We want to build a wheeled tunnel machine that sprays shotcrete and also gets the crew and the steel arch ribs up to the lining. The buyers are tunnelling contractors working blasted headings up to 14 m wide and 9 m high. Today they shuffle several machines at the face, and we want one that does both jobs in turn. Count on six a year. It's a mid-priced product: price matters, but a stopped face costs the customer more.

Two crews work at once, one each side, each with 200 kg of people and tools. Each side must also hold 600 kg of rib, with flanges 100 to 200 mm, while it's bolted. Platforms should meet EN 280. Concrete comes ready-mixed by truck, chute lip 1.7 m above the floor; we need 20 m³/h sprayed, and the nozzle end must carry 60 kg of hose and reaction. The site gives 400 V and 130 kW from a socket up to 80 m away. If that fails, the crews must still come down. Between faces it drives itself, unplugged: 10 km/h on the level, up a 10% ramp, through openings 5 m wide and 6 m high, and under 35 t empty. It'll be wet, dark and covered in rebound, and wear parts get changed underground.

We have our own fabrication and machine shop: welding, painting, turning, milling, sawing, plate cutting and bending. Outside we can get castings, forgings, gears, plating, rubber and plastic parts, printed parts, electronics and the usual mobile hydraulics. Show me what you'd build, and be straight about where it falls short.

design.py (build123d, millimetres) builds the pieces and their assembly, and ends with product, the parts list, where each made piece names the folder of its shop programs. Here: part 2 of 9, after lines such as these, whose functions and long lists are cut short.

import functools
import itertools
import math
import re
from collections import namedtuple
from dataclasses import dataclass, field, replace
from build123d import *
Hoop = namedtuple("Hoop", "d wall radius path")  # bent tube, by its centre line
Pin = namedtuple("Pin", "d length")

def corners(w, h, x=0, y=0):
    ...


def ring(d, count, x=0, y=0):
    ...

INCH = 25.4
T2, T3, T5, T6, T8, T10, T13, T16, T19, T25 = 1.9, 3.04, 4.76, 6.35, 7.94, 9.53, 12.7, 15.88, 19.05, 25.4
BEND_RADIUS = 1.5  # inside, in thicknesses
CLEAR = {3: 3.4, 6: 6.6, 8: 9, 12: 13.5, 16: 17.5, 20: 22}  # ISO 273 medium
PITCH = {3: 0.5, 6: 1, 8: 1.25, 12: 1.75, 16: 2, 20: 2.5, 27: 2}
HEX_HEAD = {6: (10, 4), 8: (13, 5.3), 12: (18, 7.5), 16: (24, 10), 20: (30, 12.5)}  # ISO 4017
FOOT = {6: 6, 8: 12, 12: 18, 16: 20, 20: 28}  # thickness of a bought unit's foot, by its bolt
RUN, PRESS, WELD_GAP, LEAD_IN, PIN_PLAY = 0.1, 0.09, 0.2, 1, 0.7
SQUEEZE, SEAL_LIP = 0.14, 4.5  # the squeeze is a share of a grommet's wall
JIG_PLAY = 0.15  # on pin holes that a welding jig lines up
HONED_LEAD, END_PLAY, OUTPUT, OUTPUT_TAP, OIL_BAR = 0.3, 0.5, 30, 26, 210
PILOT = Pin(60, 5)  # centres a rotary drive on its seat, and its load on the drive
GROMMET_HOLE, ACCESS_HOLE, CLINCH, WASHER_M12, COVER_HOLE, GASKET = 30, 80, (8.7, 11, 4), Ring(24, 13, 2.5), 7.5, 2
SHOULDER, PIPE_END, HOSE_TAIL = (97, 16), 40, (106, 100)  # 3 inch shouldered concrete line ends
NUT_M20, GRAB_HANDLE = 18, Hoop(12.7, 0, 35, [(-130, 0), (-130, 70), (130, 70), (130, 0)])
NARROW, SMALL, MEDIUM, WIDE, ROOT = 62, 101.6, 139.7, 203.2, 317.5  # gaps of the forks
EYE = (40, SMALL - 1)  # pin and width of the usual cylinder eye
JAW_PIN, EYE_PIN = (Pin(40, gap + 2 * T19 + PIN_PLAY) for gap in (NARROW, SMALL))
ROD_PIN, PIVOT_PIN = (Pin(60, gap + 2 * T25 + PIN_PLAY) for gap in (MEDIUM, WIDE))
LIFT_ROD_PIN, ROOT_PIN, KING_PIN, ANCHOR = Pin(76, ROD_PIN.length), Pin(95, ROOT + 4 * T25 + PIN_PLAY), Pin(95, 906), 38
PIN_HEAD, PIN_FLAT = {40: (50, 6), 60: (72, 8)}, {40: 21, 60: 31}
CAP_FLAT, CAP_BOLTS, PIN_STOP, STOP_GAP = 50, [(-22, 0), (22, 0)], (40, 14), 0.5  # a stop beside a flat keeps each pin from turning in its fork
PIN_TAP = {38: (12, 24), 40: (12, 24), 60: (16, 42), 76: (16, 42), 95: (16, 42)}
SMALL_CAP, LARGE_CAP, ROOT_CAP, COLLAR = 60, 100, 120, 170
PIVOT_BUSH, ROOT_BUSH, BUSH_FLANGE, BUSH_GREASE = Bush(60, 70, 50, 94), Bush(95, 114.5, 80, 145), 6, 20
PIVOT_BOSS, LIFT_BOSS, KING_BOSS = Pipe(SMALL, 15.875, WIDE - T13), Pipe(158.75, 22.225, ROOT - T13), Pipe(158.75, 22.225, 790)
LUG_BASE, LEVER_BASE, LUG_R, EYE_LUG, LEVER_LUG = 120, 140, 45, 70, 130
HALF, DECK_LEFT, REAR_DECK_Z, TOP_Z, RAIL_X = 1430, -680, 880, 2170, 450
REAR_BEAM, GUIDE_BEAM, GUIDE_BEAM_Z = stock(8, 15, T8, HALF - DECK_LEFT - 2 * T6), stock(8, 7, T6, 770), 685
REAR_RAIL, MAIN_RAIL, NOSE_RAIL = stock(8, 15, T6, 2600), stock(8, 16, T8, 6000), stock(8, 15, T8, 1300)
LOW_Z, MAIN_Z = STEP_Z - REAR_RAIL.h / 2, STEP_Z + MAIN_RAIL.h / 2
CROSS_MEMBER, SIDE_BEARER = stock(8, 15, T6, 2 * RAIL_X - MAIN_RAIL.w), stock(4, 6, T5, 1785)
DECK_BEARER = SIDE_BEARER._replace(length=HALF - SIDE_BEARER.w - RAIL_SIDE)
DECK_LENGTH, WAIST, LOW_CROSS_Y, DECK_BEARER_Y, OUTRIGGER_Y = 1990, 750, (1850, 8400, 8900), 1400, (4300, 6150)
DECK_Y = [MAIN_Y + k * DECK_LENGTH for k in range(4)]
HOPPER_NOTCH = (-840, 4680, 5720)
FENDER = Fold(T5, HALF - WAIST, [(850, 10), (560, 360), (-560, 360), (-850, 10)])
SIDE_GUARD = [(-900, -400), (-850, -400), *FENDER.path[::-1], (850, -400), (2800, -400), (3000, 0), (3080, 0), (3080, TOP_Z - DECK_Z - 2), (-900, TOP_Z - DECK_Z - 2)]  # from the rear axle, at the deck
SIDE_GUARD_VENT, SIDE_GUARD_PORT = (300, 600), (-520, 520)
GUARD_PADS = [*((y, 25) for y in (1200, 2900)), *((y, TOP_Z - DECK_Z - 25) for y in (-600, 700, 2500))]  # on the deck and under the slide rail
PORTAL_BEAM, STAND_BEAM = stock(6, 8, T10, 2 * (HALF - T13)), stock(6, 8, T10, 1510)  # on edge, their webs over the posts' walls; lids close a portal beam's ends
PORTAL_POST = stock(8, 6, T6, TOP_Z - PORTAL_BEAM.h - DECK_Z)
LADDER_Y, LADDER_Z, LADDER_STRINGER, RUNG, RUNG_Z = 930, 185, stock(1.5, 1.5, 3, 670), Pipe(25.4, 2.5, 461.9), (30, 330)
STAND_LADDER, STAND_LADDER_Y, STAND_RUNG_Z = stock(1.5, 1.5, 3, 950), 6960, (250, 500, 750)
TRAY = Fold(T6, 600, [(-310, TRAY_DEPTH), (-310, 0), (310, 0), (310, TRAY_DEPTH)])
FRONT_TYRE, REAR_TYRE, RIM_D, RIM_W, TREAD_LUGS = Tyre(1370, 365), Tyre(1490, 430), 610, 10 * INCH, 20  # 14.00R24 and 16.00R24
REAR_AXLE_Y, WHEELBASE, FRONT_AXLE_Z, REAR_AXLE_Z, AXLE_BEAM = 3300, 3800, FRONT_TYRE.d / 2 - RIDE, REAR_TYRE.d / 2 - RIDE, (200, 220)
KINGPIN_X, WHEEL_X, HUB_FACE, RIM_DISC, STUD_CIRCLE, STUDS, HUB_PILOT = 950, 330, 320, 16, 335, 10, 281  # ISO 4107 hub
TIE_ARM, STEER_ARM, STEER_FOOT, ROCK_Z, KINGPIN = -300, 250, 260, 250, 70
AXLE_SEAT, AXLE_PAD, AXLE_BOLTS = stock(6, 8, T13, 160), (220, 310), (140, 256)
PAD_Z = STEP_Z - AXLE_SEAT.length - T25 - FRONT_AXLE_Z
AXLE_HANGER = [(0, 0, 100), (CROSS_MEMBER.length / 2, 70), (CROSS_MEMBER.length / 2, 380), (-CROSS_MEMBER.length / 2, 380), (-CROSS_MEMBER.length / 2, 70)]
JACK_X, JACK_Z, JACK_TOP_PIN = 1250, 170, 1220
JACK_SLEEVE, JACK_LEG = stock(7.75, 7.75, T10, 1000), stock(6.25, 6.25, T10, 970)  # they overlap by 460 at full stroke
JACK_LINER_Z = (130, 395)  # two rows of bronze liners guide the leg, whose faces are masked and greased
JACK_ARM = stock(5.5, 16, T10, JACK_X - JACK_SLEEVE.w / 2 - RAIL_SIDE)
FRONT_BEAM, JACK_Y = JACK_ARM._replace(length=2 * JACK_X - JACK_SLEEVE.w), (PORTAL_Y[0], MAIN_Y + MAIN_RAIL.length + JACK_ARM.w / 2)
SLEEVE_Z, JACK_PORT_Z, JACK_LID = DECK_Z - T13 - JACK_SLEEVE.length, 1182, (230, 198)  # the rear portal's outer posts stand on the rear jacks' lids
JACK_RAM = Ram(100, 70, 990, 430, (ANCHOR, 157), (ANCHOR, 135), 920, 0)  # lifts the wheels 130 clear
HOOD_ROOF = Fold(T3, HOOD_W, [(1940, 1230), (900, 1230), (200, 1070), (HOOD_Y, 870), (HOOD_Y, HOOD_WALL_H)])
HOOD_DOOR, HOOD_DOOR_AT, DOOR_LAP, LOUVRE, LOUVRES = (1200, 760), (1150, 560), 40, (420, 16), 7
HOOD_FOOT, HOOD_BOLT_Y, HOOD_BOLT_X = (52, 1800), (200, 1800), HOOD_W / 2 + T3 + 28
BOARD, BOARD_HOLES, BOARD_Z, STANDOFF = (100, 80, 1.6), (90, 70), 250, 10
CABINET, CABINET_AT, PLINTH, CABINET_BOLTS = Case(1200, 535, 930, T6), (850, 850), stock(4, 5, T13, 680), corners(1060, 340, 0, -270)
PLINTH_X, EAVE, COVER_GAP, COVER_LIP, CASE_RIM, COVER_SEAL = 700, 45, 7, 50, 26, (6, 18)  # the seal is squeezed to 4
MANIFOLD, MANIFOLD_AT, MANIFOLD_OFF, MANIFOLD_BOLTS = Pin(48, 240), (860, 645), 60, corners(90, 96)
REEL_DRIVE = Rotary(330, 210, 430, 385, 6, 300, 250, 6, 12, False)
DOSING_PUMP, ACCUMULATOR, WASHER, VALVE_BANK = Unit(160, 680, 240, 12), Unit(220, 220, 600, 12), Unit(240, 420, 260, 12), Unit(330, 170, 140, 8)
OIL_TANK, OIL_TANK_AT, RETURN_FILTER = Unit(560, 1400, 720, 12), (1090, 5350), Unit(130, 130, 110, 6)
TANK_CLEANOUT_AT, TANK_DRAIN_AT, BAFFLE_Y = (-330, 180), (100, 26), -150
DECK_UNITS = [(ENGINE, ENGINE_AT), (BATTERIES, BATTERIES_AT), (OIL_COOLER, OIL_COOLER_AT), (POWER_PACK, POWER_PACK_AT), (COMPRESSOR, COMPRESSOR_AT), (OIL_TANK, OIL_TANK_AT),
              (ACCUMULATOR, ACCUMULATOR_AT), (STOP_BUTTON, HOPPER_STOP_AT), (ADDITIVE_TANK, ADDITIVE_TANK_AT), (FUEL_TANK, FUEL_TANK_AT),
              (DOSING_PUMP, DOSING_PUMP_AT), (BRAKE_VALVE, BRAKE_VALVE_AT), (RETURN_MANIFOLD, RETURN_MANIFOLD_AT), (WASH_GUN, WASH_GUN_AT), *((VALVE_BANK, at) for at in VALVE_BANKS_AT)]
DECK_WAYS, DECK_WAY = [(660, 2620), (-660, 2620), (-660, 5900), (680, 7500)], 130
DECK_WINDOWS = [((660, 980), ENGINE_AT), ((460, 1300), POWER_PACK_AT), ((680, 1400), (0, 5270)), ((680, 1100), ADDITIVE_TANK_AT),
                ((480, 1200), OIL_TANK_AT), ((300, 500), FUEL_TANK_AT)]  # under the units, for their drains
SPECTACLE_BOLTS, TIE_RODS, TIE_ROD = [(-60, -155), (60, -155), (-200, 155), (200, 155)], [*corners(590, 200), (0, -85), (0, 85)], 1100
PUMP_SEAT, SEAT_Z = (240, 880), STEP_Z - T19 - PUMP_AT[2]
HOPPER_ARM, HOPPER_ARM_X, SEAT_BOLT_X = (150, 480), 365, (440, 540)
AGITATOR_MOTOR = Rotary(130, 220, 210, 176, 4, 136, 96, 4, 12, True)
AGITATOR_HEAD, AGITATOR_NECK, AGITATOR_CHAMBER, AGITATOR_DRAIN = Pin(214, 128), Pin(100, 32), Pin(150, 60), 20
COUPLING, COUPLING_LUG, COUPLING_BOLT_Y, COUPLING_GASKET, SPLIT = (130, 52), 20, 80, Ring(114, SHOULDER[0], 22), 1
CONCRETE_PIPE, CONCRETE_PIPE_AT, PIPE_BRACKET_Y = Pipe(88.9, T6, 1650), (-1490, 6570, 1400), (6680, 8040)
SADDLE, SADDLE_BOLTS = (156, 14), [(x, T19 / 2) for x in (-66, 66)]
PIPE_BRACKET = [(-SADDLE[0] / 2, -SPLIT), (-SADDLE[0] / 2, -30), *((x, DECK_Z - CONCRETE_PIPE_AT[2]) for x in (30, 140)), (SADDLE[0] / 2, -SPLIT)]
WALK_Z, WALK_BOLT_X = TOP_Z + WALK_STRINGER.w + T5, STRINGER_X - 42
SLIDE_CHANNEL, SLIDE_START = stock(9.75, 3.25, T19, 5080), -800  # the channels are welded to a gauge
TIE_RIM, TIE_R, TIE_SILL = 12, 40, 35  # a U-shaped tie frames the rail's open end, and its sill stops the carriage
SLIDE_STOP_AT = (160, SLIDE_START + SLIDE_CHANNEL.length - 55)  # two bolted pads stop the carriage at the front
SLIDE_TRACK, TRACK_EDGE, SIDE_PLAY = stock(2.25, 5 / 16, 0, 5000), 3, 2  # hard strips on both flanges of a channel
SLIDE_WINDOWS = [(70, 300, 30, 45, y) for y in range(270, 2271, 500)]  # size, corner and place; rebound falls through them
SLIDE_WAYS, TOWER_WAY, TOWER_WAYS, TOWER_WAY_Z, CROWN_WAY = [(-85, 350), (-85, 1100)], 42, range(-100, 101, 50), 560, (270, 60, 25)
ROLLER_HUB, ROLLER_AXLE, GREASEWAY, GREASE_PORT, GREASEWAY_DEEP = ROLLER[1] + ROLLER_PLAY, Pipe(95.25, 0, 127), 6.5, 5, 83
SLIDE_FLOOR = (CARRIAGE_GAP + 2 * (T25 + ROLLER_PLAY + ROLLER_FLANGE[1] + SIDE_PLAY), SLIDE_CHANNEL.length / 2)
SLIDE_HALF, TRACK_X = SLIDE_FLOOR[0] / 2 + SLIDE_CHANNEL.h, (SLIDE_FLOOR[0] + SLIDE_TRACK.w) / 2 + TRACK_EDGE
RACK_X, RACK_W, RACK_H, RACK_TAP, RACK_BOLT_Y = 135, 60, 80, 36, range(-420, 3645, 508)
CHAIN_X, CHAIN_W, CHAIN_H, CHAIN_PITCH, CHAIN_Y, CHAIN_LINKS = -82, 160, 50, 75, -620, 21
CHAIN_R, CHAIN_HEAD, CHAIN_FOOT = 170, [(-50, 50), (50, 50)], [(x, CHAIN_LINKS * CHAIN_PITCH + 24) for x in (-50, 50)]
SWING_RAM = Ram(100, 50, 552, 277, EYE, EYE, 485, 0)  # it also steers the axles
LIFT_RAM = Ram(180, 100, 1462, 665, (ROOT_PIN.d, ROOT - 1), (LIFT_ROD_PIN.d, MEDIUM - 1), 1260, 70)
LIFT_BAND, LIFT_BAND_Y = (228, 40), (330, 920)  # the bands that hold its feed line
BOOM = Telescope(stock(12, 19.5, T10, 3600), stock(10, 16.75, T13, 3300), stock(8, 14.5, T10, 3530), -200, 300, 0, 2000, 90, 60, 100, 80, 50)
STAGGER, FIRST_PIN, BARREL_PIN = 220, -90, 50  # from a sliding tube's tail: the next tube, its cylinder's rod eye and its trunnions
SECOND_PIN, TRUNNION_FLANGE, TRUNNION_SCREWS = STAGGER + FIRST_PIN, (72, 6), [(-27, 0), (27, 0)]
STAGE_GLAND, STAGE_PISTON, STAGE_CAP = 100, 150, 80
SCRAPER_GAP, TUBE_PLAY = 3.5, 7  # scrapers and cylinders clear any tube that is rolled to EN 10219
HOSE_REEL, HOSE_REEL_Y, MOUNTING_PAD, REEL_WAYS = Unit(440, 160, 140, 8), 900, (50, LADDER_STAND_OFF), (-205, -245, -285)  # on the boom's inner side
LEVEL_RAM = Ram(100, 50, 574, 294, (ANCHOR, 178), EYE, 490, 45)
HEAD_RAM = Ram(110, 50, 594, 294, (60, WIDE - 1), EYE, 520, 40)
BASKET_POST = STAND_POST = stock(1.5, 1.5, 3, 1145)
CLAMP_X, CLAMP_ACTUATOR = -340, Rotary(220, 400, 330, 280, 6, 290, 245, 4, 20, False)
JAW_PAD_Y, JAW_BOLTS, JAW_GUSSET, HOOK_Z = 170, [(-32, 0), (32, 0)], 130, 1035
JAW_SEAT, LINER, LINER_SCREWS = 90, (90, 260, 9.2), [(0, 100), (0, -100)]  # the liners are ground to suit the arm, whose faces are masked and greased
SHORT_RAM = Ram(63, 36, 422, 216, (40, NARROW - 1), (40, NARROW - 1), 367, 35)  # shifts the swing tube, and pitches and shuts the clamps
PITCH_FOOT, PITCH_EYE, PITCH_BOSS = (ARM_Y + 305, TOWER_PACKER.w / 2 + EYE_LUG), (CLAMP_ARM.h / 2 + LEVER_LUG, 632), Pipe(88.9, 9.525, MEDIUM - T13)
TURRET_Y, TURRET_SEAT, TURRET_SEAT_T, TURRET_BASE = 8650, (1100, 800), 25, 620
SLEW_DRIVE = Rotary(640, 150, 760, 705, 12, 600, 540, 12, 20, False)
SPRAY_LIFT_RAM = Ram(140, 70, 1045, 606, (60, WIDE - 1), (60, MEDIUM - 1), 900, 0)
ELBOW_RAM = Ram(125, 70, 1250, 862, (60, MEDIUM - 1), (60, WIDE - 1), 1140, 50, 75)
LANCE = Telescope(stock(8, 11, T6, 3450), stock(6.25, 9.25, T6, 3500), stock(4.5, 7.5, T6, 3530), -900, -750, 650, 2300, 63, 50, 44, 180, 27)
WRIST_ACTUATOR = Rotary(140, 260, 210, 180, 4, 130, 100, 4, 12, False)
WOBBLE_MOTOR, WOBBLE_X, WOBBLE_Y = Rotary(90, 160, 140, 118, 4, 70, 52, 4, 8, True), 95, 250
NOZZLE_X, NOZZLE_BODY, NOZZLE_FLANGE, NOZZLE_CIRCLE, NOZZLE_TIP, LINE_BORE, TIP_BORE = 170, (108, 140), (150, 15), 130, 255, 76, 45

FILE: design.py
HOSE_HANGER, HOSE_LOOPS, ROOT_LOOP_Z = [(0, 70), (-190, -110, 135), (0, -70)], [(1800, 920), (1580, 1550), (1510, 1550)], 450  # loops: span and depth
HANGER_EYE, HOSE_ARM, HOSE_ARM_Y, SPLASH_BACK = 220, Hoop(60.325, 4, 150, [(0, 0), (-190, 0), (-190, -1360)]), LANCE.middle.length - 90, JAW_GUSSET
BOOM_HANGER, OUTER_HANGER, INNER_HANGER = (-MEDIUM / 2, 880, 0), (-WIDE / 2, -280, LANCE.z), (-LANCE.inner.w / 2, LANCE.inner.length - 190, 0)
MIDDLE_HANGER = (HOSE_ARM.path[-1][0] - LANCE.middle.w / 2 + 38, HOSE_ARM_Y + HOSE_ARM.path[-1][1], 0)


# ---- Places: each puts a piece's z axis that way
def facing(x_dir, z_dir):
    return lambda x=0, y=0, z=0: Plane((x, y, z), x_dir, z_dir).location


RIGHT, LEFT, FORE, AFT, UP, DOWN = (1, 0, 0), (-1, 0, 0), (0, 1, 0), (0, -1, 0), (0, 0, 1), (0, 0, -1)
right, left, fore, aft, up, down = (facing(*pair) for pair in ((FORE, RIGHT), (AFT, LEFT), (LEFT, FORE), (RIGHT, AFT), (RIGHT, UP), (RIGHT, DOWN)))


def feet(unit, x=0, y=0):
    """Bolt holes of a bought unit: two ears on small gear, four feet on the rest."""
    span = unit.w + 4 * unit.bolt
    return [(x - span / 2, y), (x + span / 2, y)] if unit.bolt == 6 else corners(span, unit.l - 4 * unit.bolt, x, y)


def on_hood(x, y):
    """The place on the hood's roof above x, y, square to the sheet."""
    (y1, z1), (y0, z0) = next(pair for pair in itertools.pairwise(HOOD_ROOF.path) if pair[1][0] <= y)
    return Pos(x, y, z0 + (z1 - z0) * (y - y0) / (y1 - y0)) * Rot(math.degrees(math.atan2(z1 - z0, y1 - y0)), 0, 0)


# ---- Features
def outline(points):
    """A sketch through points, anticlockwise; (x, y, r) runs round a circle about that point, hollow if r is negative."""
    stops = [(Vector(*p[:2]), p[2] if len(p) > 2 else 0) for p in points]
    runs = []
    for (a, ra), (b, rb) in zip(stops, stops[1:] + stops[:1]):
        out = (b - a).normalized().rotate(Axis.Z, -math.degrees(math.acos((ra - rb) / (b - a).length)))
        runs.append((a + out * ra, b + out * rb))
    with BuildSketch(mode=Mode.PRIVATE) as sketch:
        with BuildLine():
            for (start, end), (onward, _) in zip(runs, runs[1:] + runs[:1]):
                Line(start, end)
                if (onward - end).length > 1e-6:
                    TangentArc(end, onward, tangent=end - start)
        make_face()
    return sketch.sketch


def plate(t, points, mode=Mode.ADD):
    extrude(outline(points), t, dir=UP, mode=mode)


def panel(t, w, h, r=0, x=0, y=0, mode=Mode.ADD):
    plate(t, [(*c, r) for c in corners(w - 2 * r, h - 2 * r, x, y)], mode)


def rod(d, length, *places, mode=Mode.ADD):
    with Locations(*places or [up()]):
        Cylinder(d / 2, length, align=(Align.CENTER, Align.CENTER, Align.MIN), mode=mode)


def block(w, l, h, *places, mode=Mode.ADD):
    with Locations(*places or [up()]):
        Box(w, l, h, align=(Align.CENTER, Align.CENTER, Align.MIN), mode=mode)


def holes(d, points=((0, 0),), face=up(), depth=2 * T25):
    """Holes at points of a face, reaching depth to either side of it."""
    with Locations(*[face * Pos(x, y) for x, y in points]):
        Cylinder(d / 2, 2 * depth, mode=Mode.SUBTRACT)


def turned(profile, mode=Mode.ADD):
    """Revolves a profile of (diameter, z) about the z axis."""
    with BuildSketch(Plane.XZ, mode=Mode.PRIVATE) as section:
        Polygon(*[(d / 2, z) for d, z in profile], align=None)
    revolve(section.sketch.faces(), Axis.Z, mode=mode)


def flat_ring(size):
    rod(size.d, size.t)
    holes(size.bore)


def lipped_ring(size, hollow):
    """A seal whose lips the pressure in its hollow spreads."""
    flat_ring(size)
    turned(hollow, Mode.SUBTRACT)


def box_section(bar):
    panel(bar.length, bar.w, bar.h, 2 * bar.wall)
    panel(bar.length, bar.w - 2 * bar.wall, bar.h - 2 * bar.wall, bar.wall, mode=Mode.SUBTRACT)


def channel(bar):
    panel(bar.length, bar.w, bar.h, y=bar.h / 2)
    panel(bar.length, bar.w - 2 * bar.wall, bar.h, y=bar.h / 2 + bar.wall, mode=Mode.SUBTRACT)


def tube(pipe):
    rod(pipe.d, pipe.length + 2 * pipe.d, up(z=-pipe.d))
    if pipe.wall:
        holes(pipe.d - 2 * pipe.wall, depth=pipe.length + pipe.d)
    split(bisect_by=Plane(Rot(pipe.start, 0, 0)), keep=Keep.TOP)
    split(bisect_by=Plane(Pos(0, 0, pipe.length) * Rot(pipe.end, 0, 0)), keep=Keep.BOTTOM)


def bent(hoop):
    with BuildLine(mode=Mode.PRIVATE) as path:
        FilletPolyline(*hoop.path, radius=hoop.radius)
    with BuildSketch(Plane(Vector(*hoop.path[0]), UP, Vector(*hoop.path[1]) - Vector(*hoop.path[0])), mode=Mode.PRIVATE) as section:
        Circle(hoop.d / 2)
        if hoop.wall:
            Circle(hoop.d / 2 - hoop.wall, mode=Mode.SUBTRACT)
    sweep(section.sketch, path.wire())


def folded(fold):
    points = [Vector(*p) for p in fold.path]
    normals = [Vector(UP).cross(b - a).normalized() for a, b in itertools.pairwise(points)]
    pairs = list(zip(normals[:1] + normals, normals + normals[-1:]))
    backs = [p + (m + n) * (fold.t / (1 + m.dot(n))) for p, (m, n) in zip(points, pairs)]
    with BuildSketch(mode=Mode.PRIVATE) as section:
        Polygon(*points, *backs[::-1], align=None)
        for front, back in zip(points[1:-1], backs[1:-1]):
            fillet(section.vertices().sort_by_distance(back)[0], BEND_RADIUS * fold.t)
            fillet(section.vertices().sort_by_distance(front)[0], (BEND_RADIUS + 1) * fold.t)
    extrude(section.sketch, fold.width, dir=UP)


def footed(unit):
    """The cross bars that a bought unit is bolted down by."""
    block(unit.w + 7 * unit.bolt, 4 * unit.bolt, FOOT[unit.bolt], *[up(0, y) for y in {y for _, y in feet(unit)}])
    holes(CLEAR[unit.bolt], feet(unit))


def housing(unit, r):
    footed(unit)
    panel(unit.h, unit.w, unit.l, r)


# ---- The list of pieces; a plain bar, plate or pin serves wherever its size suits, under the name of its first use
S355, S235, BRONZE, ALLOY, SHAFTING = "structural steel S355", "mild steel S235", "phosphor bronze", "alloy steel 42CrMo4", "hardened shaft steel"
C45, WEAR_STEEL, ACETAL = "steel C45", "wear steel 450 HB", "acetal (POM)"
WHITE, GREY, DARK = "#dfe9e4 paint", "#8b9492 paint", "dark grey paint"
BLACK, PALE, ORANGE, GREEN, RED = "black rubber", "#d5dad6 plastic", "orange plastic", "green plastic", "red plastic"
PIECES = {}


def listed(entry):
    def register(make):
        built = functools.cache(make)
        folder = make.__name__.removeprefix("make_")
        built.title = re.sub(r"\bm(?=\d)", "M", folder.replace("_", " ").capitalize())
        PIECES[built.title] = entry if "bought" in entry else {"folder": folder, **entry}
        return built
    return register


def made(material=S355, finish=WHITE, **more):
    return listed({"material": material, "finish": finish, **more})


def bought(name, kg=None, finish=None, **more):
    return listed({"bought": name, **({"grams": round(kg * 1000), "finish": finish or WHITE} if kg else {}), **more})


def fibre(size):
    return bought(f"compressed aramid fibre gasket {size.d} x {size.bore} x {size.t}, 100 bar", 0.03, "green plastic")


def tapped(m, points, face, depth):
    """Threads of a bought unit, from a face down into it."""
    return [{"male": False, "d": m, "pitch": PITCH[m], "from": (face * Pos(x, y)).position, "to": (face * Pos(x, y, -depth)).position} for x, y in points]


# ---- Frame
@made()
def make_main_rail():
    with BuildPart() as p:
        box_section(MAIN_RAIL)
    return p.part


@made()
def make_rear_rail():
    with BuildPart() as p:
        box_section(REAR_RAIL)
    return p.part


@made()
def make_nose_rail():
    with BuildPart() as p:
        box_section(NOSE_RAIL)
    return p.part


@made()
def make_cross_member():
    with BuildPart() as p:
        box_section(CROSS_MEMBER)
    return p.part


@made()
def make_rear_beam():
    with BuildPart() as p:
        box_section(REAR_BEAM)
        holes(8, [(MANIFOLD_AT[1] + z - LOW_Z, MANIFOLD_AT[0] + x - DECK_LEFT - T6) for x, z in MANIFOLD_BOLTS], right(-REAR_BEAM.w / 2))
    return p.part


@made()
def make_rail_cap():
    with BuildPart() as p:
        panel(T6, REAR_BEAM.w, REAR_BEAM.h, 2 * REAR_BEAM.wall)
    return p.part


@made()
def make_guide_beam():
    with BuildPart() as p:
        box_section(GUIDE_BEAM)
    return p.part


@made()
def make_side_bearer():
    with BuildPart() as p:
        box_section(SIDE_BEARER)
    return p.part


@made()
def make_deck_bearer():
    with BuildPart() as p:
        box_section(DECK_BEARER)
    return p.part


@made()
def make_front_beam():
    with BuildPart() as p:
        box_section(FRONT_BEAM)
    return p.part


@made()
def make_jack_arm():
    with BuildPart() as p:
        box_section(JACK_ARM)
    return p.part


@made()
def make_jack_sleeve():
    with BuildPart() as p:
        box_section(JACK_SLEEVE)
        holes(ANCHOR, [(0, JACK_TOP_PIN - SLEEVE_Z)], aft(), JACK_SLEEVE.h)
        holes(GROMMET_HOLE, face=right(JACK_SLEEVE.w / 2, 0, JACK_PORT_Z - SLEEVE_Z))
        for face in (aft, right):
            holes(CLEAR[6], [(x, z + row) for row in JACK_LINER_Z for x, z in LINER_SCREWS], face(), JACK_SLEEVE.w)
    return p.part


@made()
def make_jack_lid():
    with BuildPart() as p:
        panel(T13, *JACK_LID, 20)
    return p.part


@made()
def make_axle_seat():
    with BuildPart() as p:
        box_section(AXLE_SEAT)
    return p.part


@made()
def make_axle_plate():
    with BuildPart() as p:
        panel(T25, *AXLE_PAD, 20)
        holes(20, corners(*AXLE_BOLTS))
    return p.part


@made()
def make_axle_hanger():
    with BuildPart() as p:
        plate(T25, AXLE_HANGER)
        holes(ROOT_PIN.d + JIG_PLAY)
    return p.part


@made()
def make_pump_seat():
    with BuildPart() as p:
        panel(T19, *PUMP_SEAT, 30)
        holes(12, [(x - RAIL_X, s * HOPPER_ARM_X) for x in SEAT_BOLT_X for s in (1, -1)])
    return p.part


@made()
def make_turret_seat():
    with BuildPart() as p:
        panel(TURRET_SEAT_T, *TURRET_SEAT, 30)
        holes(SLEW_DRIVE.m, ring(SLEW_DRIVE.circle, SLEW_DRIVE.bolts))
        holes(PILOT.d)
    return p.part


def deck_holes(start):
    """Tapped holes for the units, hose ways and windows of the deck plate that begins at y = start."""
    for d, points in [*((unit.bolt, feet(unit, *at)) for unit, at in DECK_UNITS), (DECK_WAY, DECK_WAYS)]:
        if mine := [(x, y - start) for x, y in points if start < y < start + DECK_LENGTH]:
            holes(d, mine)
    for size, (x, y) in DECK_WINDOWS:
        if start < y < start + DECK_LENGTH:
            panel(T13, *size, 50, x, y - start, Mode.SUBTRACT)


@made()
def make_rear_deck():
    with BuildPart() as p:
        plate(T13, [(DECK_LEFT, 0), (HALF, 0), (HALF, DECK_LENGTH), (DECK_LEFT, DECK_LENGTH)])
        holes(12, [(s * HOOD_BOLT_X, y) for s in (1, -1) for y in HOOD_BOLT_Y])
        deck_holes(0)
    return p.part


@made()
def make_waist_deck():
    with BuildPart() as p:
        panel(T13, 2 * WAIST, DECK_LENGTH, y=DECK_LENGTH / 2)
        deck_holes(DECK_Y[0])
    return p.part


@made()
def make_middle_deck():
    with BuildPart() as p:
        x, y0, y1 = HOPPER_NOTCH
        panel(T13, 2 * HALF, DECK_LENGTH, y=DECK_LENGTH / 2)
        panel(T13, 2 * (HALF + x), y1 - y0, 10, -HALF, (y0 + y1) / 2 - DECK_Y[1], Mode.SUBTRACT)
        deck_holes(DECK_Y[1])
    return p.part


@made()
def make_front_deck():
    with BuildPart() as p:
        panel(T13, 2 * HALF, DECK_LENGTH, y=DECK_LENGTH / 2)
        deck_holes(DECK_Y[2])
    return p.part


@made(S235)
def make_fender():
    with BuildPart() as p:
        folded(FENDER)
    return p.part


@made(S235)
def make_fender_cheek():
    with BuildPart() as p:
        plate(T5, [(FENDER.path[-1][0], 0), (FENDER.path[0][0], 0), *FENDER.path])
    return p.part


def louvres(x, y=0):
    with BuildSketch(mode=Mode.PRIVATE) as slots:
        with Locations((x, y)), GridLocations(0, 3 * LOUVRE[1], 1, LOUVRES):
            SlotOverall(*LOUVRE)
    extrude(slots.sketch, T5, mode=Mode.SUBTRACT)


GUARD_BOLTS = [(y + along, z) for y, z in GUARD_PADS for _, along in feet(HOSE_REEL)[1:3]]


@made(S235)
def make_side_guard():
    with BuildPart() as p:
        plate(T3, SIDE_GUARD)
        fillet(p.edges().filter_by(Axis.Z), 20)
        louvres(*SIDE_GUARD_VENT)
        holes(DECK_WAY, [SIDE_GUARD_PORT, (OIL_TANK_AT[1] + TANK_DRAIN_AT[0] - REAR_AXLE_Y, T6 + TANK_DRAIN_AT[1])])
        holes(CLEAR[HOSE_REEL.bolt] + 1, GUARD_BOLTS)
    return p.part


@made()
def make_portal_post():
    with BuildPart() as p:
        box_section(PORTAL_POST)
    return p.part


def top_beam(bar):
    box_section(bar)
    holes(12, [(0, bar.length / 2 + s * WALK_BOLT_X) for s in (1, -1)], aft(0, bar.h / 2))


@made()
def make_portal_beam():
    with BuildPart() as p:
        top_beam(PORTAL_BEAM)
    return p.part


@made()
def make_stand_beam():
    with BuildPart() as p:
        top_beam(STAND_BEAM)
    return p.part


@made()
def make_slide_channel():
    with BuildPart() as p:
        channel(SLIDE_CHANNEL)
    return p.part


@made(WEAR_STEEL, "steel")
def make_slide_track():
    with BuildPart() as p:
        block(SLIDE_TRACK.w, SLIDE_TRACK.h, SLIDE_TRACK.length)
    return p.part


@made()
def make_slide_floor():
    with BuildPart() as p:
        panel(T10, *SLIDE_FLOOR, y=SLIDE_FLOOR[1] / 2)
        holes(8, CHAIN_FOOT, up(CHAIN_X, CHAIN_Y - SLIDE_START))
        holes(DECK_WAY, SLIDE_WAYS, up(0, -SLIDE_START))
        holes(CLEAR[16], [(RACK_X, y) for y in RACK_BOLT_Y[:5]], up(0, -SLIDE_START))
        holes(CLEAR[12], [(s * SLIDE_STOP_AT[0] + x, SLIDE_STOP_AT[1]) for s in (1, -1) for x, _ in JAW_BOLTS], up(0, -SLIDE_START - SLIDE_FLOOR[1]))
        for window in SLIDE_WINDOWS:
            panel(T10, *window, Mode.SUBTRACT)
    return p.part


@made()
def make_slide_tie():
    with BuildPart() as p:
        high = 2 * SLIDE_CHANNEL.w
        panel(T13, 2 * (SLIDE_HALF + TIE_RIM), high, TIE_R, y=high / 2 - TIE_RIM)
        panel(T13, 2 * (SLIDE_HALF - SLIDE_CHANNEL.wall), high, TIE_R, y=high / 2 + TIE_SILL, mode=Mode.SUBTRACT)
        split(bisect_by=Plane(aft(0, SLIDE_CHANNEL.w)))
    return p.part


@made(S235)
def make_washer_tray():
    with BuildPart() as p:
        folded(TRAY)
        holes(WASHER.bolt, feet(WASHER, 0, TRAY.width / 2), aft())
    return p.part


@made(S235)
def make_step_stringer():
    with BuildPart() as p:
        box_section(LADDER_STRINGER)
    return p.part


@made(S235)
def make_ladder_stringer():
    with BuildPart() as p:
        box_section(STAND_LADDER)
    return p.part


@made(S235)
def make_rung():
    with BuildPart() as p:
        tube(RUNG)
    return p.part


@bought("ribbed plug for 38.1 mm square tube", 0.01, "black plastic", material="LDPE")
def make_tube_plug():
    with BuildPart() as p:
        inside = BASKET_POST.w - 2 * BASKET_POST.wall + PRESS / 2
        panel(3, BASKET_POST.w, BASKET_POST.h, 2 * BASKET_POST.wall)
        extrude(outline([(*c, 5) for c in corners(inside - 10, inside - 10)]), 14, dir=DOWN)
    return p.part


@bought("blind grommet for an 80 mm hole", 0.03, PALE, material="rubber NBR")
def make_blanking_plug():
    with BuildPart() as p:
        rubber_ring(ACCESS_HOLE, ACCESS_HOLE - 12, 6)
        rod(ACCESS_HOLE, 3)
    return p.part


@made()
def make_plinth():
    with BuildPart() as p:
        box_section(PLINTH)
        holes(12, [(0, CABINET_AT[0] - y - PLINTH_X) for y in {y for _, y in CABINET_BOLTS}], aft(0, PLINTH.h / 2))
    return p.part


@made()
def make_pipe_bracket():
    with BuildPart() as p:
        plate(T19, PIPE_BRACKET)
        holes(CONCRETE_PIPE.d)
        holes(8, SADDLE_BOLTS, aft(), 22)
    return p.part


@made(S355, "zinc steel")
def make_pipe_saddle():
    with BuildPart() as p:
        rod(CONCRETE_PIPE.d + INCH, T19)
        block(SADDLE[0], 2 * SADDLE[1], T19)
        holes(CONCRETE_PIPE.d)
        holes(CLEAR[8], SADDLE_BOLTS, aft())
        split(bisect_by=Plane(fore(0, SPLIT)))
    return p.part


@made()
def make_concrete_pipe():
    with BuildPart() as p:
        tube(CONCRETE_PIPE)
    return p.part


def shouldered(z, way):
    """The profile of a line end whose face is at z: a coupling locks over its shoulder."""
    d, wide = SHOULDER
    return [(LINE_BORE, z), (d, z), (d, z + way * wide), (CONCRETE_PIPE.d, z + way * wide), (CONCRETE_PIPE.d, z + way * PIPE_END)]


@made()
def make_pipe_end():
    with BuildPart() as p:
        turned([*shouldered(0, -1), (LINE_BORE, -PIPE_END)])
    return p.part


@bought("shouldered 3 inch end, swaged on the 76 mm concrete hose, 85 bar", 2.5, "zinc steel")
def make_hose_tail():
    with BuildPart() as p:
        d, length = HOSE_TAIL
        turned([*shouldered(0, 1), (d, PIPE_END), (d, length), (LINE_BORE, length)])
    return p.part


@bought("gasket for a 3 inch concrete line coupling", 0.06, BLACK, material="rubber NR")
def make_coupling_gasket():
    with BuildPart() as p:
        _, bore, wide = COUPLING_GASKET
        lipped_ring(COUPLING_GASKET, [(bore - 1, SEAL_LIP), (bore + 2 * SEAL_LIP, SEAL_LIP), (bore + 2 * SEAL_LIP, wide - SEAL_LIP), (bore - 1, wide - SEAL_LIP)])
    return p.part


@bought("half of a two-bolt coupling for 3 inch shouldered ends, 85 bar", 1.6, GREY, threads=tapped(12, [(-COUPLING_BOLT_Y, 0)], right(SPLIT + COUPLING_LUG), COUPLING_LUG))
def make_hose_coupling():
    with BuildPart() as p:
        (d, wide), (shoulder, grip) = COUPLING, (size + 2 * RUN for size in SHOULDER)
        side = [(d, wide / 2), (CONCRETE_PIPE.d, wide / 2), (CONCRETE_PIPE.d, grip), (shoulder, grip), *((across, COUPLING_GASKET.t / 2) for across in (shoulder, COUPLING_GASKET.d - 2))]
        turned([*side, *((across, -z) for across, z in side[::-1])])
        block(36, 30, SPLIT + COUPLING_LUG, right(0, COUPLING_BOLT_Y - 3), right(0, 3 - COUPLING_BOLT_Y))
        split(bisect_by=Plane.YZ.offset(SPLIT))
        holes(CLEAR[12], face=right(0, COUPLING_BOLT_Y))
        holes(12, face=right(0, -COUPLING_BOLT_Y))
    return p.part


# ---- Pins, bushes and lugs
def lug(height, base=LUG_BASE):
    plate(T19, [(-base / 2, -height), (base / 2, -height), (0, 0, LUG_R)])
    holes(EYE_PIN.d + JIG_PLAY)


@made()
def make_eye_lug():
    with BuildPart() as p:
        lug(EYE_LUG)
    return p.part


@made()
def make_lever_lug():
    with BuildPart() as p:
        lug(LEVER_LUG, LEVER_BASE)
    return p.part


@made()
def make_pin_collar():
    with BuildPart() as p:
        rod(COLLAR, T25)
        holes(ROOT_PIN.d + JIG_PLAY)
    return p.part


def grease_point(pipe):
    """Feeds the room between the two bushes."""
    return fore(0, pipe.d / 2, pipe.length / 2)


def boss(pipe, bush):
    deep = bush.length + BUSH_FLANGE
    end = [(pipe.d - 2 * pipe.wall, deep), (bush.d, deep), (bush.d, HONED_LEAD), (bush.d + 2 * HONED_LEAD, 0), (pipe.d, 0)]
    turned([*end, *((d, pipe.length - z) for d, z in end[::-1])])
    holes(8, face=grease_point(pipe), depth=pipe.d / 2)


@made()
def make_pivot_boss():
    with BuildPart() as p:
        boss(PIVOT_BOSS, PIVOT_BUSH)
    return p.part


@made()
def make_pitch_boss():
    with BuildPart() as p:
        boss(PITCH_BOSS, PIVOT_BUSH)
    return p.part


@made()
def make_lift_boss():
    with BuildPart() as p:
        boss(LIFT_BOSS, ROOT_BUSH)
    return p.part


@made()
def make_king_boss():
    with BuildPart() as p:
        boss(KING_BOSS, ROOT_BUSH)
    return p.part


def flanged_bush(bush):
    seat, bore, mouth = bush.d + PRESS, bush.bore + RUN, bush.bore + 2 * LEAD_IN  # the bore closes as the bush is pressed in
    turned([(bore, -bush.length), (seat - 2 * LEAD_IN, -bush.length), (seat, 2 * LEAD_IN - bush.length), (seat, 0), (bush.flange, 0),
            (bush.flange, BUSH_FLANGE), (mouth, BUSH_FLANGE), (bore, BUSH_FLANGE - LEAD_IN)])


@made(BRONZE, "bronze")
def make_pivot_bush():
    with BuildPart() as p:
        flanged_bush(PIVOT_BUSH)
    return p.part


@made(BRONZE, "bronze")
def make_root_bush():
    with BuildPart() as p:
        flanged_bush(ROOT_BUSH)
        holes(GREASEWAY, face=fore(0, ROOT_BUSH.d / 2, -BUSH_GREASE))  # feeds it where it is a boss's only bush
    return p.part

def headed_pin(pin):
    (head, high), shank = PIN_HEAD[pin.d], pin.d - RUN
    turned([(0, -pin.length), (shank - 2 * LEAD_IN, -pin.length), (shank, LEAD_IN - pin.length), (shank, 0), (head, 0), (head, high - LEAD_IN), (head - 2 * LEAD_IN, high), (0, high)])
    rod(*PIN_TAP[pin.d], up(z=-pin.length), mode=Mode.SUBTRACT)
    split(bisect_by=Plane(aft(0, PIN_FLAT[pin.d])))


@made(ALLOY, "zinc steel")
def make_jaw_pin():
    with BuildPart() as p:
        headed_pin(JAW_PIN)
    return p.part


@made(ALLOY, "zinc steel")
def make_eye_pin():
    with BuildPart() as p:
        headed_pin(EYE_PIN)
    return p.part


@made(ALLOY, "zinc steel")
def make_rod_pin():
    with BuildPart() as p:
        headed_pin(ROD_PIN)
    return p.part


@made(ALLOY, "zinc steel")
def make_pivot_pin():
    with BuildPart() as p:
        headed_pin(PIVOT_PIN)
    return p.part


def plain_pin(pin):
    """Ground shafting, tapped at both ends for its caps."""
    shank, end = pin.d - RUN, pin.length / 2
    turned([(0, -end), (shank - 2 * HONED_LEAD, -end), (shank, HONED_LEAD - end), (shank, end - HONED_LEAD), (shank - 2 * HONED_LEAD, end), (0, end)])
    bolts = CAP_BOLTS if pin.d > ANCHOR else [(0, 0)]
    rod(*PIN_TAP[pin.d], *[face * Pos(*at) for face in (up(z=-end), down(z=end)) for at in bolts], mode=Mode.SUBTRACT)


def anchor(bar):
    return Pin(ANCHOR, bar.w + END_PLAY)


@made(SHAFTING, "chrome")
def make_root_pin():
    with BuildPart() as p:
        plain_pin(ROOT_PIN)
    return p.part


@made(SHAFTING, "chrome")
def make_king_pin():
    with BuildPart() as p:
        plain_pin(KING_PIN)
    return p.part


@made(SHAFTING, "chrome")
def make_lift_rod_pin():
    with BuildPart() as p:
        plain_pin(LIFT_ROD_PIN)
    return p.part


@made(SHAFTING, "chrome")
def make_boom_anchor_pin():
    with BuildPart() as p:
        plain_pin(anchor(BOOM.outer))
    return p.part


@made(SHAFTING, "chrome")
def make_boom_middle_pin():
    with BuildPart() as p:
        plain_pin(anchor(BOOM.middle))
    return p.part


@made(SHAFTING, "chrome")
def make_anchor_pin():
    with BuildPart() as p:
        plain_pin(anchor(BOOM.inner))
    return p.part


@made(SHAFTING, "chrome")
def make_jack_top_pin():
    with BuildPart() as p:
        plain_pin(anchor(JACK_SLEEVE))
    return p.part


@made(SHAFTING, "chrome")
def make_jack_foot_pin():
    with BuildPart() as p:
        plain_pin(anchor(JACK_LEG))
    return p.part


@made(SHAFTING, "chrome")
def make_lance_inner_pin():
    with BuildPart() as p:
        plain_pin(anchor(LANCE.inner))
    return p.part


def trunnion_pin(length):
    (flange, thick), shank = TRUNNION_FLANGE, ANCHOR - RUN
    turned([(0, -length), (shank - 2 * LEAD_IN, -length), (shank, LEAD_IN - length), (shank, 0), (flange, 0), (flange, thick), (0, thick)])
    holes(CLEAR[6], TRUNNION_SCREWS)


@made(ALLOY, "zinc steel")
def make_boom_trunnion_pin():
    with BuildPart() as p:
        trunnion_pin(BOOM.trunnion)
    return p.part


@made(ALLOY, "zinc steel")
def make_lance_trunnion_pin():
    with BuildPart() as p:
        trunnion_pin(LANCE.trunnion)
    return p.part


@made(S355, "zinc steel")
def make_small_pin_cap():
    with BuildPart() as p:
        rod(SMALL_CAP, T6)
        holes(CLEAR[12])
    return p.part


@made(S355, "zinc steel")
def make_large_pin_cap():
    with BuildPart() as p:
        rod(LARGE_CAP, T10)
        holes(CLEAR[16])
    return p.part


@made(S355, "zinc steel")
def make_root_pin_cap():
    with BuildPart() as p:
        rod(ROOT_CAP, T13)
        holes(CLEAR[16], CAP_BOLTS)
        split(bisect_by=Plane(aft(0, CAP_FLAT)))
    return p.part


@made()
def make_pin_stop():
    with BuildPart() as p:
        panel(T8, *PIN_STOP, y=PIN_STOP[1] / 2)
    return p.part


@bought("grease nipple DIN 71412 A, M8", 0.005, "zinc steel", threads=[{"male": True, "d": 8, "pitch": PITCH[8], "from": [0, 0, 0], "to": [0, 0, -5.5]}])
def make_grease_nipple():
    with BuildPart() as p:
        plate(4, ring(10.4, 6))
        turned([(0, -5.5), (8, -5.5), (8, 4), (4.5, 7), (6.5, 9.5), (4, 12), (0, 12)])
    return p.part


# ---- Screws
def hex_bolt(m, length):
    flats, high = HEX_HEAD[m]
    plate(high, ring(flats / math.cos(math.pi / 6), 6))
    rod(m, length, down())


@bought("ISO4017 M8x20")
def make_bolt_m8x20():
    with BuildPart() as p:
        hex_bolt(8, 20)
    return p.part


@bought("ISO4017 M8x25")
def make_bolt_m8x25():
    with BuildPart() as p:
        hex_bolt(8, 25)
    return p.part


@bought("ISO4017 M8x30")
def make_bolt_m8x30():
    with BuildPart() as p:
        hex_bolt(8, 30)
    return p.part


@bought("ISO4017 M8x45")
def make_bolt_m8x45():
    with BuildPart() as p:
        hex_bolt(8, 45)
    return p.part


@bought("ISO4017 M12x20")
def make_bolt_m12x20():
    with BuildPart() as p:
        hex_bolt(12, 20)
    return p.part


@bought("ISO4017 M12x30")
def make_bolt_m12x30():
    with BuildPart() as p:
        hex_bolt(12, 30)
    return p.part


@bought("ISO4017 M12x40")
def make_bolt_m12x40():
    with BuildPart() as p:
        hex_bolt(12, 40)
    return p.part


@bought("ISO4017 M16x40")
def make_bolt_m16x40():
    with BuildPart() as p:
        hex_bolt(16, 40)
    return p.part


@bought("ISO4017 M16x55")
def make_bolt_m16x55():
    with BuildPart() as p:
        hex_bolt(16, 55)
    return p.part


@bought("ISO4017 M20x50")
def make_bolt_m20x50():
    with BuildPart() as p:
        hex_bolt(20, 50)
    return p.part


def button_screw(length):
    turned([(0, -length), (6, -length), (6, 0), (10.5, 0), (10.5, 0.5), (9.5, 1.3), (4.8, 3.3), (0, 3.3)])


@bought("ISO7380 M6x12")
def make_screw_m6x12():
    with BuildPart() as p:
        button_screw(12)
    return p.part


@bought("ISO7380 M6x16")
def make_screw_m6x16():
    with BuildPart() as p:
        button_screw(16)
    return p.part


@bought("ISO7045 M3x6")
def make_screw_m3x6():
    with BuildPart() as p:
        turned([(0, -6), (3, -6), (3, 0), (5.6, 0), (5.6, 1.4), (3, 2.4), (0, 2.4)])
    return p.part


@bought("hexagon spacer M3 x 10, male and female", 0.002, "brass", threads=[*tapped(3, [(0, 0)], up(z=STANDOFF), 6), {"male": True, "d": 3, "pitch": 0.5, "from": [0, 0, 0], "to": [0, 0, -4]}])
def make_board_spacer():
    with BuildPart() as p:
        plate(STANDOFF, ring(6, 6))
        rod(3, 4, down())
        rod(3, 6, down(z=STANDOFF), mode=Mode.SUBTRACT)
    return p.part


@bought(f"ROD M20x{TIE_ROD}")
def make_tie_rod():
    with BuildPart() as p:
        rod(20, TIE_ROD, down())
    return p.part


def hex_nut(m, high):
    plate(high, ring(HEX_HEAD[m][0] / math.cos(math.pi / 6), 6))
    holes(m)


@bought("ISO4032 M8")
def make_nut_m8():
    with BuildPart() as p:
        hex_nut(8, 6.8)
    return p.part


@bought("ISO4032 M20")
def make_nut_m20():
    with BuildPart() as p:
        hex_nut(20, NUT_M20)
    return p.part


@bought("CLINCH M6")
def make_clinch_nut():
    with BuildPart() as p:
        shank, body, high = CLINCH
        turned([(6, -0.9), (shank, -0.9), (shank, 0), (body, 0), (body, high), (6, high)])
    return p.part


@bought("ISO7089 M12")
def make_washer_m12():
    with BuildPart() as p:
        flat_ring(WASHER_M12)
    return p.part


# ---- Hydraulic cylinders: the pins lie along x and the rod runs out toward +y
def chamber(ram):
    """Where the bore begins, and the piston's length."""
    piston = round(0.4 * ram.bore)
    return ram.barrel - 10 - ram.stroke - 2 * piston, piston


def ram_eye(d, width, y=0, z=0):
    rod(1.8 * d, width, right(-width / 2, y, z))
    holes(d, [(y, z)], right(), width)


def ram_barrel(ram):
    neck, shell, (bottom, piston) = ram.foot[0] + ram.neck, 1.2 * ram.bore, chamber(ram)
    rod(shell, ram.barrel - neck, fore(0, neck))
    block(shell / 2, 1.2 * ram.foot[0], neck, fore())
    ram_eye(*ram.foot)
    if ram.valve:  # counterbalance valve
        block(shell / 2, 2 * ram.valve, shell / 2 + ram.valve, up(0, neck + 2 * ram.valve))
    rod(ram.bore, ram.stroke + piston, fore(0, bottom), mode=Mode.SUBTRACT)
    rod(ram.rod + RUN, ram.barrel, fore(0, bottom), mode=Mode.SUBTRACT)


def ram_rod(ram):
    bottom, piston = chamber(ram)
    rod(ram.rod, ram.closed - bottom, aft())
    rod(ram.bore - RUN, piston, fore(0, bottom - ram.closed))
    ram_eye(*ram.eye)


def cylinder(ram, kg, finish=None):
    sensor = "with load-holding valve and linear encoder"
    return bought(f"hydraulic cylinder, bore {ram.bore} mm, rod {ram.rod} mm, stroke {ram.stroke} mm, {ram.closed} closed, {OIL_BAR} bar, {sensor}", kg, finish)


def room(bar):
    return round(bar.w - 2 * bar.wall) - TUBE_PLAY


# A telescope's cylinder lies rod first. The eye of its hollow rod is pinned in the guiding tube, and its barrel hangs in the sliding tube on two
# trunnions in line with the rod, at the gland. So only the stroke is a strut: it buckles at 270 kN in a boom and 93 kN in the lance
def stage_cylinder(scope, first, kg, finish=None):
    own = "slide shoe and oil feed-through to the next stage" if first else "slotted tail eye"
    return bought(f"trunnion hydraulic cylinder, bore {scope.bore} mm, hollow rod {scope.rod} mm, stroke {scope.stroke} mm, {OIL_BAR} bar, with load-holding valve, linear encoder, {own}", kg, finish)


def stage_barrel(scope, first):
    slider, shell, end = scope.middle if first else scope.inner, 1.2 * scope.bore, STAGE_GLAND + scope.stroke + STAGE_PISTON + STAGE_CAP
    rod(shell, end, fore())
    block(room(slider), shell, 2 * BARREL_PIN, fore())
    if first:  # the far end rides on the inner tube's floor
        block(shell / 2, STAGE_CAP / 2, scope.inner.h / 2 - scope.inner.wall - scope.spread - END_PLAY, down(0, end - STAGE_CAP / 2))
    else:  # the far end hangs on a pin that takes no thrust
        rod(scope.rod, nose_pin(scope) - end, fore(0, end))
        ram_eye(ANCHOR, room(slider), nose_pin(scope))
        with BuildSketch(Plane(right(0, nose_pin(scope))), mode=Mode.PRIVATE) as slot:
            SlotOverall(ANCHOR + 6, ANCHOR + RUN)
        extrude(slot.sketch, slider.w, both=True, mode=Mode.SUBTRACT)
    rod(scope.bore, scope.stroke + STAGE_PISTON, fore(0, STAGE_GLAND), mode=Mode.SUBTRACT)
    rod(scope.rod + RUN, STAGE_GLAND, fore(), mode=Mode.SUBTRACT)
    rod(ANCHOR, scope.trunnion + TUBE_PLAY / 2, left(slider.w / 2, BARREL_PIN), right(-slider.w / 2, BARREL_PIN), mode=Mode.SUBTRACT)


def stage_rod(scope, guide):
    length = STAGE_GLAND + scope.stroke - FIRST_PIN
    rod(scope.rod, length, fore())
    rod(scope.bore - RUN, STAGE_PISTON, fore(0, length))
    ram_eye(ANCHOR, room(guide))


@cylinder(JACK_RAM, 30)
def make_jack_cylinder_barrel():
    with BuildPart() as p:
        ram_barrel(JACK_RAM)
    return p.part


@cylinder(JACK_RAM, 19, "chrome")
def make_jack_cylinder_rod():
    with BuildPart() as p:
        ram_rod(JACK_RAM)
    return p.part


@cylinder(SWING_RAM, 20)
def make_swing_cylinder_barrel():
    with BuildPart() as p:
        ram_barrel(SWING_RAM)
    return p.part


@cylinder(SWING_RAM, 11, "chrome")
def make_swing_cylinder_rod():
    with BuildPart() as p:
        ram_rod(SWING_RAM)
    return p.part


@cylinder(LIFT_RAM, 215)
def make_lift_cylinder_barrel():
    with BuildPart() as p:
        rod(*LIFT_BAND, *[fore(0, y) for y in LIFT_BAND_Y])
        ram_barrel(LIFT_RAM)
    return p.part


@cylinder(LIFT_RAM, 80, "chrome")
def make_lift_cylinder_rod():
    with BuildPart() as p:
        ram_rod(LIFT_RAM)
    return p.part


@cylinder(LEVEL_RAM, 23)
def make_level_cylinder_barrel():
    with BuildPart() as p:
        ram_barrel(LEVEL_RAM)
    return p.part


@cylinder(LEVEL_RAM, 11, "chrome")
def make_level_cylinder_rod():
    with BuildPart() as p:
        ram_rod(LEVEL_RAM)
    return p.part


@cylinder(HEAD_RAM, 33)
def make_head_cylinder_barrel():
    with BuildPart() as p:
        ram_barrel(HEAD_RAM)
    return p.part


@cylinder(HEAD_RAM, 11, "chrome")
def make_head_cylinder_rod():
    with BuildPart() as p:
        ram_rod(HEAD_RAM)
    return p.part


@cylinder(SHORT_RAM, 7)
def make_short_cylinder_barrel():
    with BuildPart() as p:
        ram_barrel(SHORT_RAM)
    return p.part


@cylinder(SHORT_RAM, 4, "chrome")
def make_short_cylinder_rod():
    with BuildPart() as p:
        ram_rod(SHORT_RAM)
    return p.part


@cylinder(SPRAY_LIFT_RAM, 68)
def make_spray_lift_cylinder_barrel():
    with BuildPart() as p:
        ram_barrel(SPRAY_LIFT_RAM)
    return p.part


@cylinder(SPRAY_LIFT_RAM, 36, "chrome")
def make_spray_lift_cylinder_rod():
    with BuildPart() as p:
        ram_rod(SPRAY_LIFT_RAM)
    return p.part


@cylinder(ELBOW_RAM, 62)
def make_elbow_cylinder_barrel():
    with BuildPart() as p:
        ram_barrel(ELBOW_RAM)
    return p.part


@cylinder(ELBOW_RAM, 44, "chrome")
def make_elbow_cylinder_rod():
    with BuildPart() as p:
        ram_rod(ELBOW_RAM)
    return p.part


@stage_cylinder(BOOM, True, 64)
def make_boom_first_cylinder_barrel():
    with BuildPart() as p:
        stage_barrel(BOOM, first=True)
    return p.part


@stage_cylinder(BOOM, True, 46, "chrome")
def make_boom_first_cylinder_rod():
    with BuildPart() as p:
        stage_rod(BOOM, BOOM.outer)
    return p.part


@stage_cylinder(BOOM, False, 74)
def make_boom_second_cylinder_barrel():
    with BuildPart() as p:
        stage_barrel(BOOM, first=False)
    return p.part


@stage_cylinder(BOOM, False, 45, "chrome")
def make_boom_second_cylinder_rod():
    with BuildPart() as p:
        stage_rod(BOOM, BOOM.middle)
    return p.part


@stage_cylinder(LANCE, True, 34)
def make_lance_first_cylinder_barrel():
    with BuildPart() as p:
        stage_barrel(LANCE, first=True)
    return p.part


@stage_cylinder(LANCE, True, 31, "chrome")
def make_lance_first_cylinder_rod():
    with BuildPart() as p:
        stage_rod(LANCE, LANCE.outer)
    return p.part


@stage_cylinder(LANCE, False, 40)
def make_lance_second_cylinder_barrel():
    with BuildPart() as p:
        stage_barrel(LANCE, first=False)
    return p.part


@stage_cylinder(LANCE, False, 30, "chrome")
def make_lance_second_cylinder_rod():
    with BuildPart() as p:
        stage_rod(LANCE, LANCE.middle)
    return p.part


# ---- Rotary drives: the output face is z = 0 and the case lies below it
def flange_z(drive):
    """Underside of the mounting flange."""
    return -OUTPUT - FOOT[drive.m] if drive.nose else -drive.length


def rotor(drive, play):
    neck, back = 0.5 * drive.d + play, 45 - drive.length - play
    return [(0, back), (0.75 * drive.d + play, back), (0.75 * drive.d + play, play - 50), (neck, play - 50), (neck, 1 - OUTPUT), (0, 1 - OUTPUT)]


def rotary_case(drive):
    rod(drive.d, drive.length - OUTPUT, up(z=-drive.length))
    rod(drive.flange, FOOT[drive.m], up(z=flange_z(drive)))
    rod(CLEAR[drive.m], FOOT[drive.m], *[up(x, y, flange_z(drive)) for x, y in ring(drive.circle, drive.bolts)], mode=Mode.SUBTRACT)
    turned(rotor(drive, RUN), Mode.SUBTRACT)


def rotary_output(drive):
    rod(drive.out, OUTPUT - RUN, down())
    turned(rotor(drive, 0))
    holes(drive.m, ring(drive.out_circle, drive.out_bolts), depth=OUTPUT_TAP)


def pilot(z, way):
    d, tip = PILOT.d - 3 * RUN, z + way * PILOT.length
    turned([(0, z), (d, z), (d, tip - way * LEAD_IN), (d - 2 * LEAD_IN, tip), (0, tip)])


def output_threads(drive):
    return tapped(drive.m, ring(drive.out_circle, drive.out_bolts), up(), OUTPUT_TAP)


SLEW_NAME = "slewing drive 640: ball slewing ring, 200:1 worm gearbox, hydraulic motor, spring brake and absolute encoder"
REEL_NAME = "reel drive: hydraulic motor and gearbox with brake, encoder and 4-pole slip ring 400 V 250 A"
CLAMP_NAME = "helical hydraulic rotary actuator 10 kN m with holding valve and encoder"
WRIST_NAME = "oscillating hydraulic motor 1 kN m, 360 degrees, with holding valve and encoder"
WOBBLE_NAME = "orbital hydraulic motor 50 cm3 with output flange and encoder"
AGITATOR_NAME = "orbital hydraulic motor 315 cm3 with output flange and encoder"


@bought(SLEW_NAME, 190, DARK)
def make_slewing_drive_case():
    with BuildPart() as p:
        rotary_case(SLEW_DRIVE)
        block(70, 160, 70, up(0, -SLEW_DRIVE.d / 2 - 60, -115))
        rod(110, 440, right(-120, -SLEW_DRIVE.d / 2 - 150, -80))  # worm and motor
        pilot(-SLEW_DRIVE.length, -1)
    return p.part


@bought(SLEW_NAME, 120, DARK, threads=output_threads(SLEW_DRIVE))
def make_slewing_drive_ring():
    with BuildPart() as p:
        rotary_output(SLEW_DRIVE)
        pilot(0, 1)
    return p.part


@bought(REEL_NAME, 65)
def make_reel_drive_case():
    with BuildPart() as p:
        rotary_case(REEL_DRIVE)
    return p.part


@bought(REEL_NAME, 35, GREY, threads=output_threads(REEL_DRIVE))
def make_reel_drive_output():
    with BuildPart() as p:
        rotary_output(REEL_DRIVE)
    return p.part


@bought(CLAMP_NAME, 65)
def make_clamp_actuator_case():
    with BuildPart() as p:
        rotary_case(CLAMP_ACTUATOR)
        pilot(-CLAMP_ACTUATOR.length, -1)
    return p.part


@bought(CLAMP_NAME, 55, GREY, threads=output_threads(CLAMP_ACTUATOR))
def make_clamp_actuator_output():
    with BuildPart() as p:
        rotary_output(CLAMP_ACTUATOR)
        pilot(0, 1)
    return p.part


@bought(WRIST_NAME, 16)
def make_wrist_actuator_case():
    with BuildPart() as p:
        rotary_case(WRIST_ACTUATOR)
        pilot(-WRIST_ACTUATOR.length, -1)
    return p.part


@bought(WRIST_NAME, 11, GREY, threads=output_threads(WRIST_ACTUATOR))
def make_wrist_actuator_output():
    with BuildPart() as p:
        rotary_output(WRIST_ACTUATOR)
        pilot(0, 1)
    return p.part


@bought(WOBBLE_NAME, 5)
def make_wobble_motor_case():
    with BuildPart() as p:
        rotary_case(WOBBLE_MOTOR)
    return p.part


@bought(WOBBLE_NAME, 2, GREY, threads=output_threads(WOBBLE_MOTOR))
def make_wobble_motor_output():
    with BuildPart() as p:
        rotary_output(WOBBLE_MOTOR)
    return p.part


@bought(AGITATOR_NAME, 11)
def make_agitator_motor_case():
    with BuildPart() as p:
        rotary_case(AGITATOR_MOTOR)
        turned(grooved(AGITATOR_CHAMBER.d - RUN, AGITATOR_MOTOR.out + 2, -OUTPUT, PILOT.length))  # pilot
    return p.part


@bought(AGITATOR_NAME, 6, GREY, threads=output_threads(AGITATOR_MOTOR))
def make_agitator_motor_output():
    with BuildPart() as p:
        rotary_output(AGITATOR_MOTOR)
        holes(PILOT.d - 2 * RUN, depth=PILOT.length + 1)
    return p.part


# ---- Running gear: the axles and wheels are bought whole
AXLE_NAME = "planetary steering drive axle 20 t, 32:1, with variable hydraulic motor 110 to 41 cm3, 480 bar, wet disc service and spring brakes and wheel encoders"
WHEEL_NAME = "wheel 10.00-24 with radial industrial tyre: rear 16.00R24, load index 200 (14 t); front 14.00R24, load index 193 (11.5 t)"


@bought(AXLE_NAME, 540, DARK)
def make_axle_beam():
    with BuildPart() as p:
        block(2 * (KINGPIN_X - 140), *AXLE_BEAM, down(z=PAD_Z))
        rod(400, 300, fore(0, -150))  # differential
        rod(200, 330, fore(0, 150))  # travel motor
        rod(150, ROOT - 1, fore(0, (1 - ROOT) / 2, ROCK_Z))
        for s in (1, -1):
            block(*AXLE_PAD, FOOT[20], down(s * RAIL_X, 0, PAD_Z))
            holes(CLEAR[20], corners(*AXLE_BOLTS, s * RAIL_X), up(z=PAD_Z))
            block(60, 130, 300, up(s * (KINGPIN_X - 170), 0, -150))
            for z in (100.2, -150):  # kingpin ears
                block(170, 130, 49.8, up(s * (KINGPIN_X - 85), 0, z))
                rod(140, 49.8, up(s * KINGPIN_X, 0, z))
        for z in (SMALL / 2, -SMALL / 2 - T19):
            block(2 * LUG_R - 10, STEER_ARM, T19, up(STEER_FOOT, STEER_ARM / 2, z))
            rod(2 * LUG_R, T19, up(STEER_FOOT, STEER_ARM, z))
        holes(EYE_PIN.d, [(STEER_FOOT, STEER_ARM)], depth=AXLE_BEAM[1])
        holes(KINGPIN, [(KINGPIN_X, 0), (-KINGPIN_X, 0)], depth=AXLE_BEAM[1])
        holes(ROOT_PIN.d, [(0, ROCK_Z)], aft(), ROOT)
    return p.part


@bought(AXLE_NAME, 105, DARK)
def make_steering_knuckle():
    with BuildPart() as p:
        rod(140, 200, up(z=-100))
        rod(KINGPIN - RUN, 300, up(z=-150))
        rod(120, 400, right())
        rod(300, 90, right(130))  # brake
        rod(170, 30, right(370))
        for z in (SMALL / 2, -SMALL / 2 - T19):
            block(2 * LUG_R - 10, STEER_ARM - TIE_ARM, T19, up(0, (STEER_ARM + TIE_ARM) / 2, z))
            rod(2 * LUG_R, T19, up(0, STEER_ARM, z), up(0, TIE_ARM, z))
        holes(EYE_PIN.d, [(0, STEER_ARM), (0, TIE_ARM)], depth=AXLE_BEAM[1])
    return p.part


@bought(AXLE_NAME, 110, DARK, threads=tapped(20, ring(STUD_CIRCLE, STUDS), up(z=HUB_FACE), 32))
def make_wheel_hub():
    with BuildPart() as p:
        turned([(120 + RUN, 220.2), (290, 220.2), (290, HUB_FACE - 32), (390, HUB_FACE - 32), (390, HUB_FACE), (HUB_PILOT - 0.2, HUB_FACE), (HUB_PILOT - 0.2, 430), (220, 455), (0, 455),
                (0, 400.2), (170 + RUN, 400.2), (170 + RUN, 369.8), (120 + RUN, 369.8)])
        holes(20, ring(STUD_CIRCLE, STUDS), up(z=HUB_FACE))
    return p.part


@bought(AXLE_NAME, 22, DARK)
def make_track_rod():
    with BuildPart() as p:
        rod(44, 2 * KINGPIN_X, fore())
        ram_eye(*EYE)
        ram_eye(*EYE, 2 * KINGPIN_X)
    return p.part


def treaded(tyre):
    d, w = tyre
    side = [(RIM_D, RIM_W / 2), (RIM_D + 70, RIM_W / 2), (RIM_D + 200, w / 2 - 6), (d - 260, w / 2), (d - 50, w / 2 - 16), (d, w / 2 - 55)]
    turned([*((across, -z) for across, z in side), *side[::-1]])
    for row, face in enumerate((up, down)):
        block(70, 60, w, *[Rot(0, 0, (k + row / 2 + 0.25) * 360 / TREAD_LUGS) * face(d / 2) * Pos(0, 0, 25) for k in range(TREAD_LUGS)], mode=Mode.SUBTRACT)


@bought(WHEEL_NAME, 85, material="steel")
def make_wheel_rim():
    with BuildPart() as p:
        lip, disc = RIM_W / 2, HUB_FACE - WHEEL_X
        turned([(HUB_PILOT, disc), (RIM_D - 24, disc), (RIM_D - 24, -lip - 12), (RIM_D + 70, -lip - 12), (RIM_D + 70, -lip), (RIM_D, -lip), (RIM_D, lip), (RIM_D + 70, lip),
                (RIM_D + 70, lip + 12), (RIM_D - 24, lip + 12), (RIM_D - 24, disc + RIM_DISC), (HUB_PILOT, disc + RIM_DISC)])
        holes(CLEAR[20], ring(STUD_CIRCLE, STUDS))
    return p.part


@bought(WHEEL_NAME, 175, "black rubber", material="rubber")
def make_tyre():
    with BuildPart() as p:
        treaded(FRONT_TYRE)
    return p.part


@bought(WHEEL_NAME, 230, "black rubber", material="rubber")
def make_rear_tyre():
    with BuildPart() as p:
        treaded(REAR_TYRE)
    return p.part


@made(S355, GREY)
def make_jack_leg():
    with BuildPart() as p:
        box_section(JACK_LEG)
        holes(ANCHOR, [(0, JACK_TOP_PIN - JACK_RAM.closed - JACK_Z - T25)], aft(), JACK_LEG.h)
    return p.part
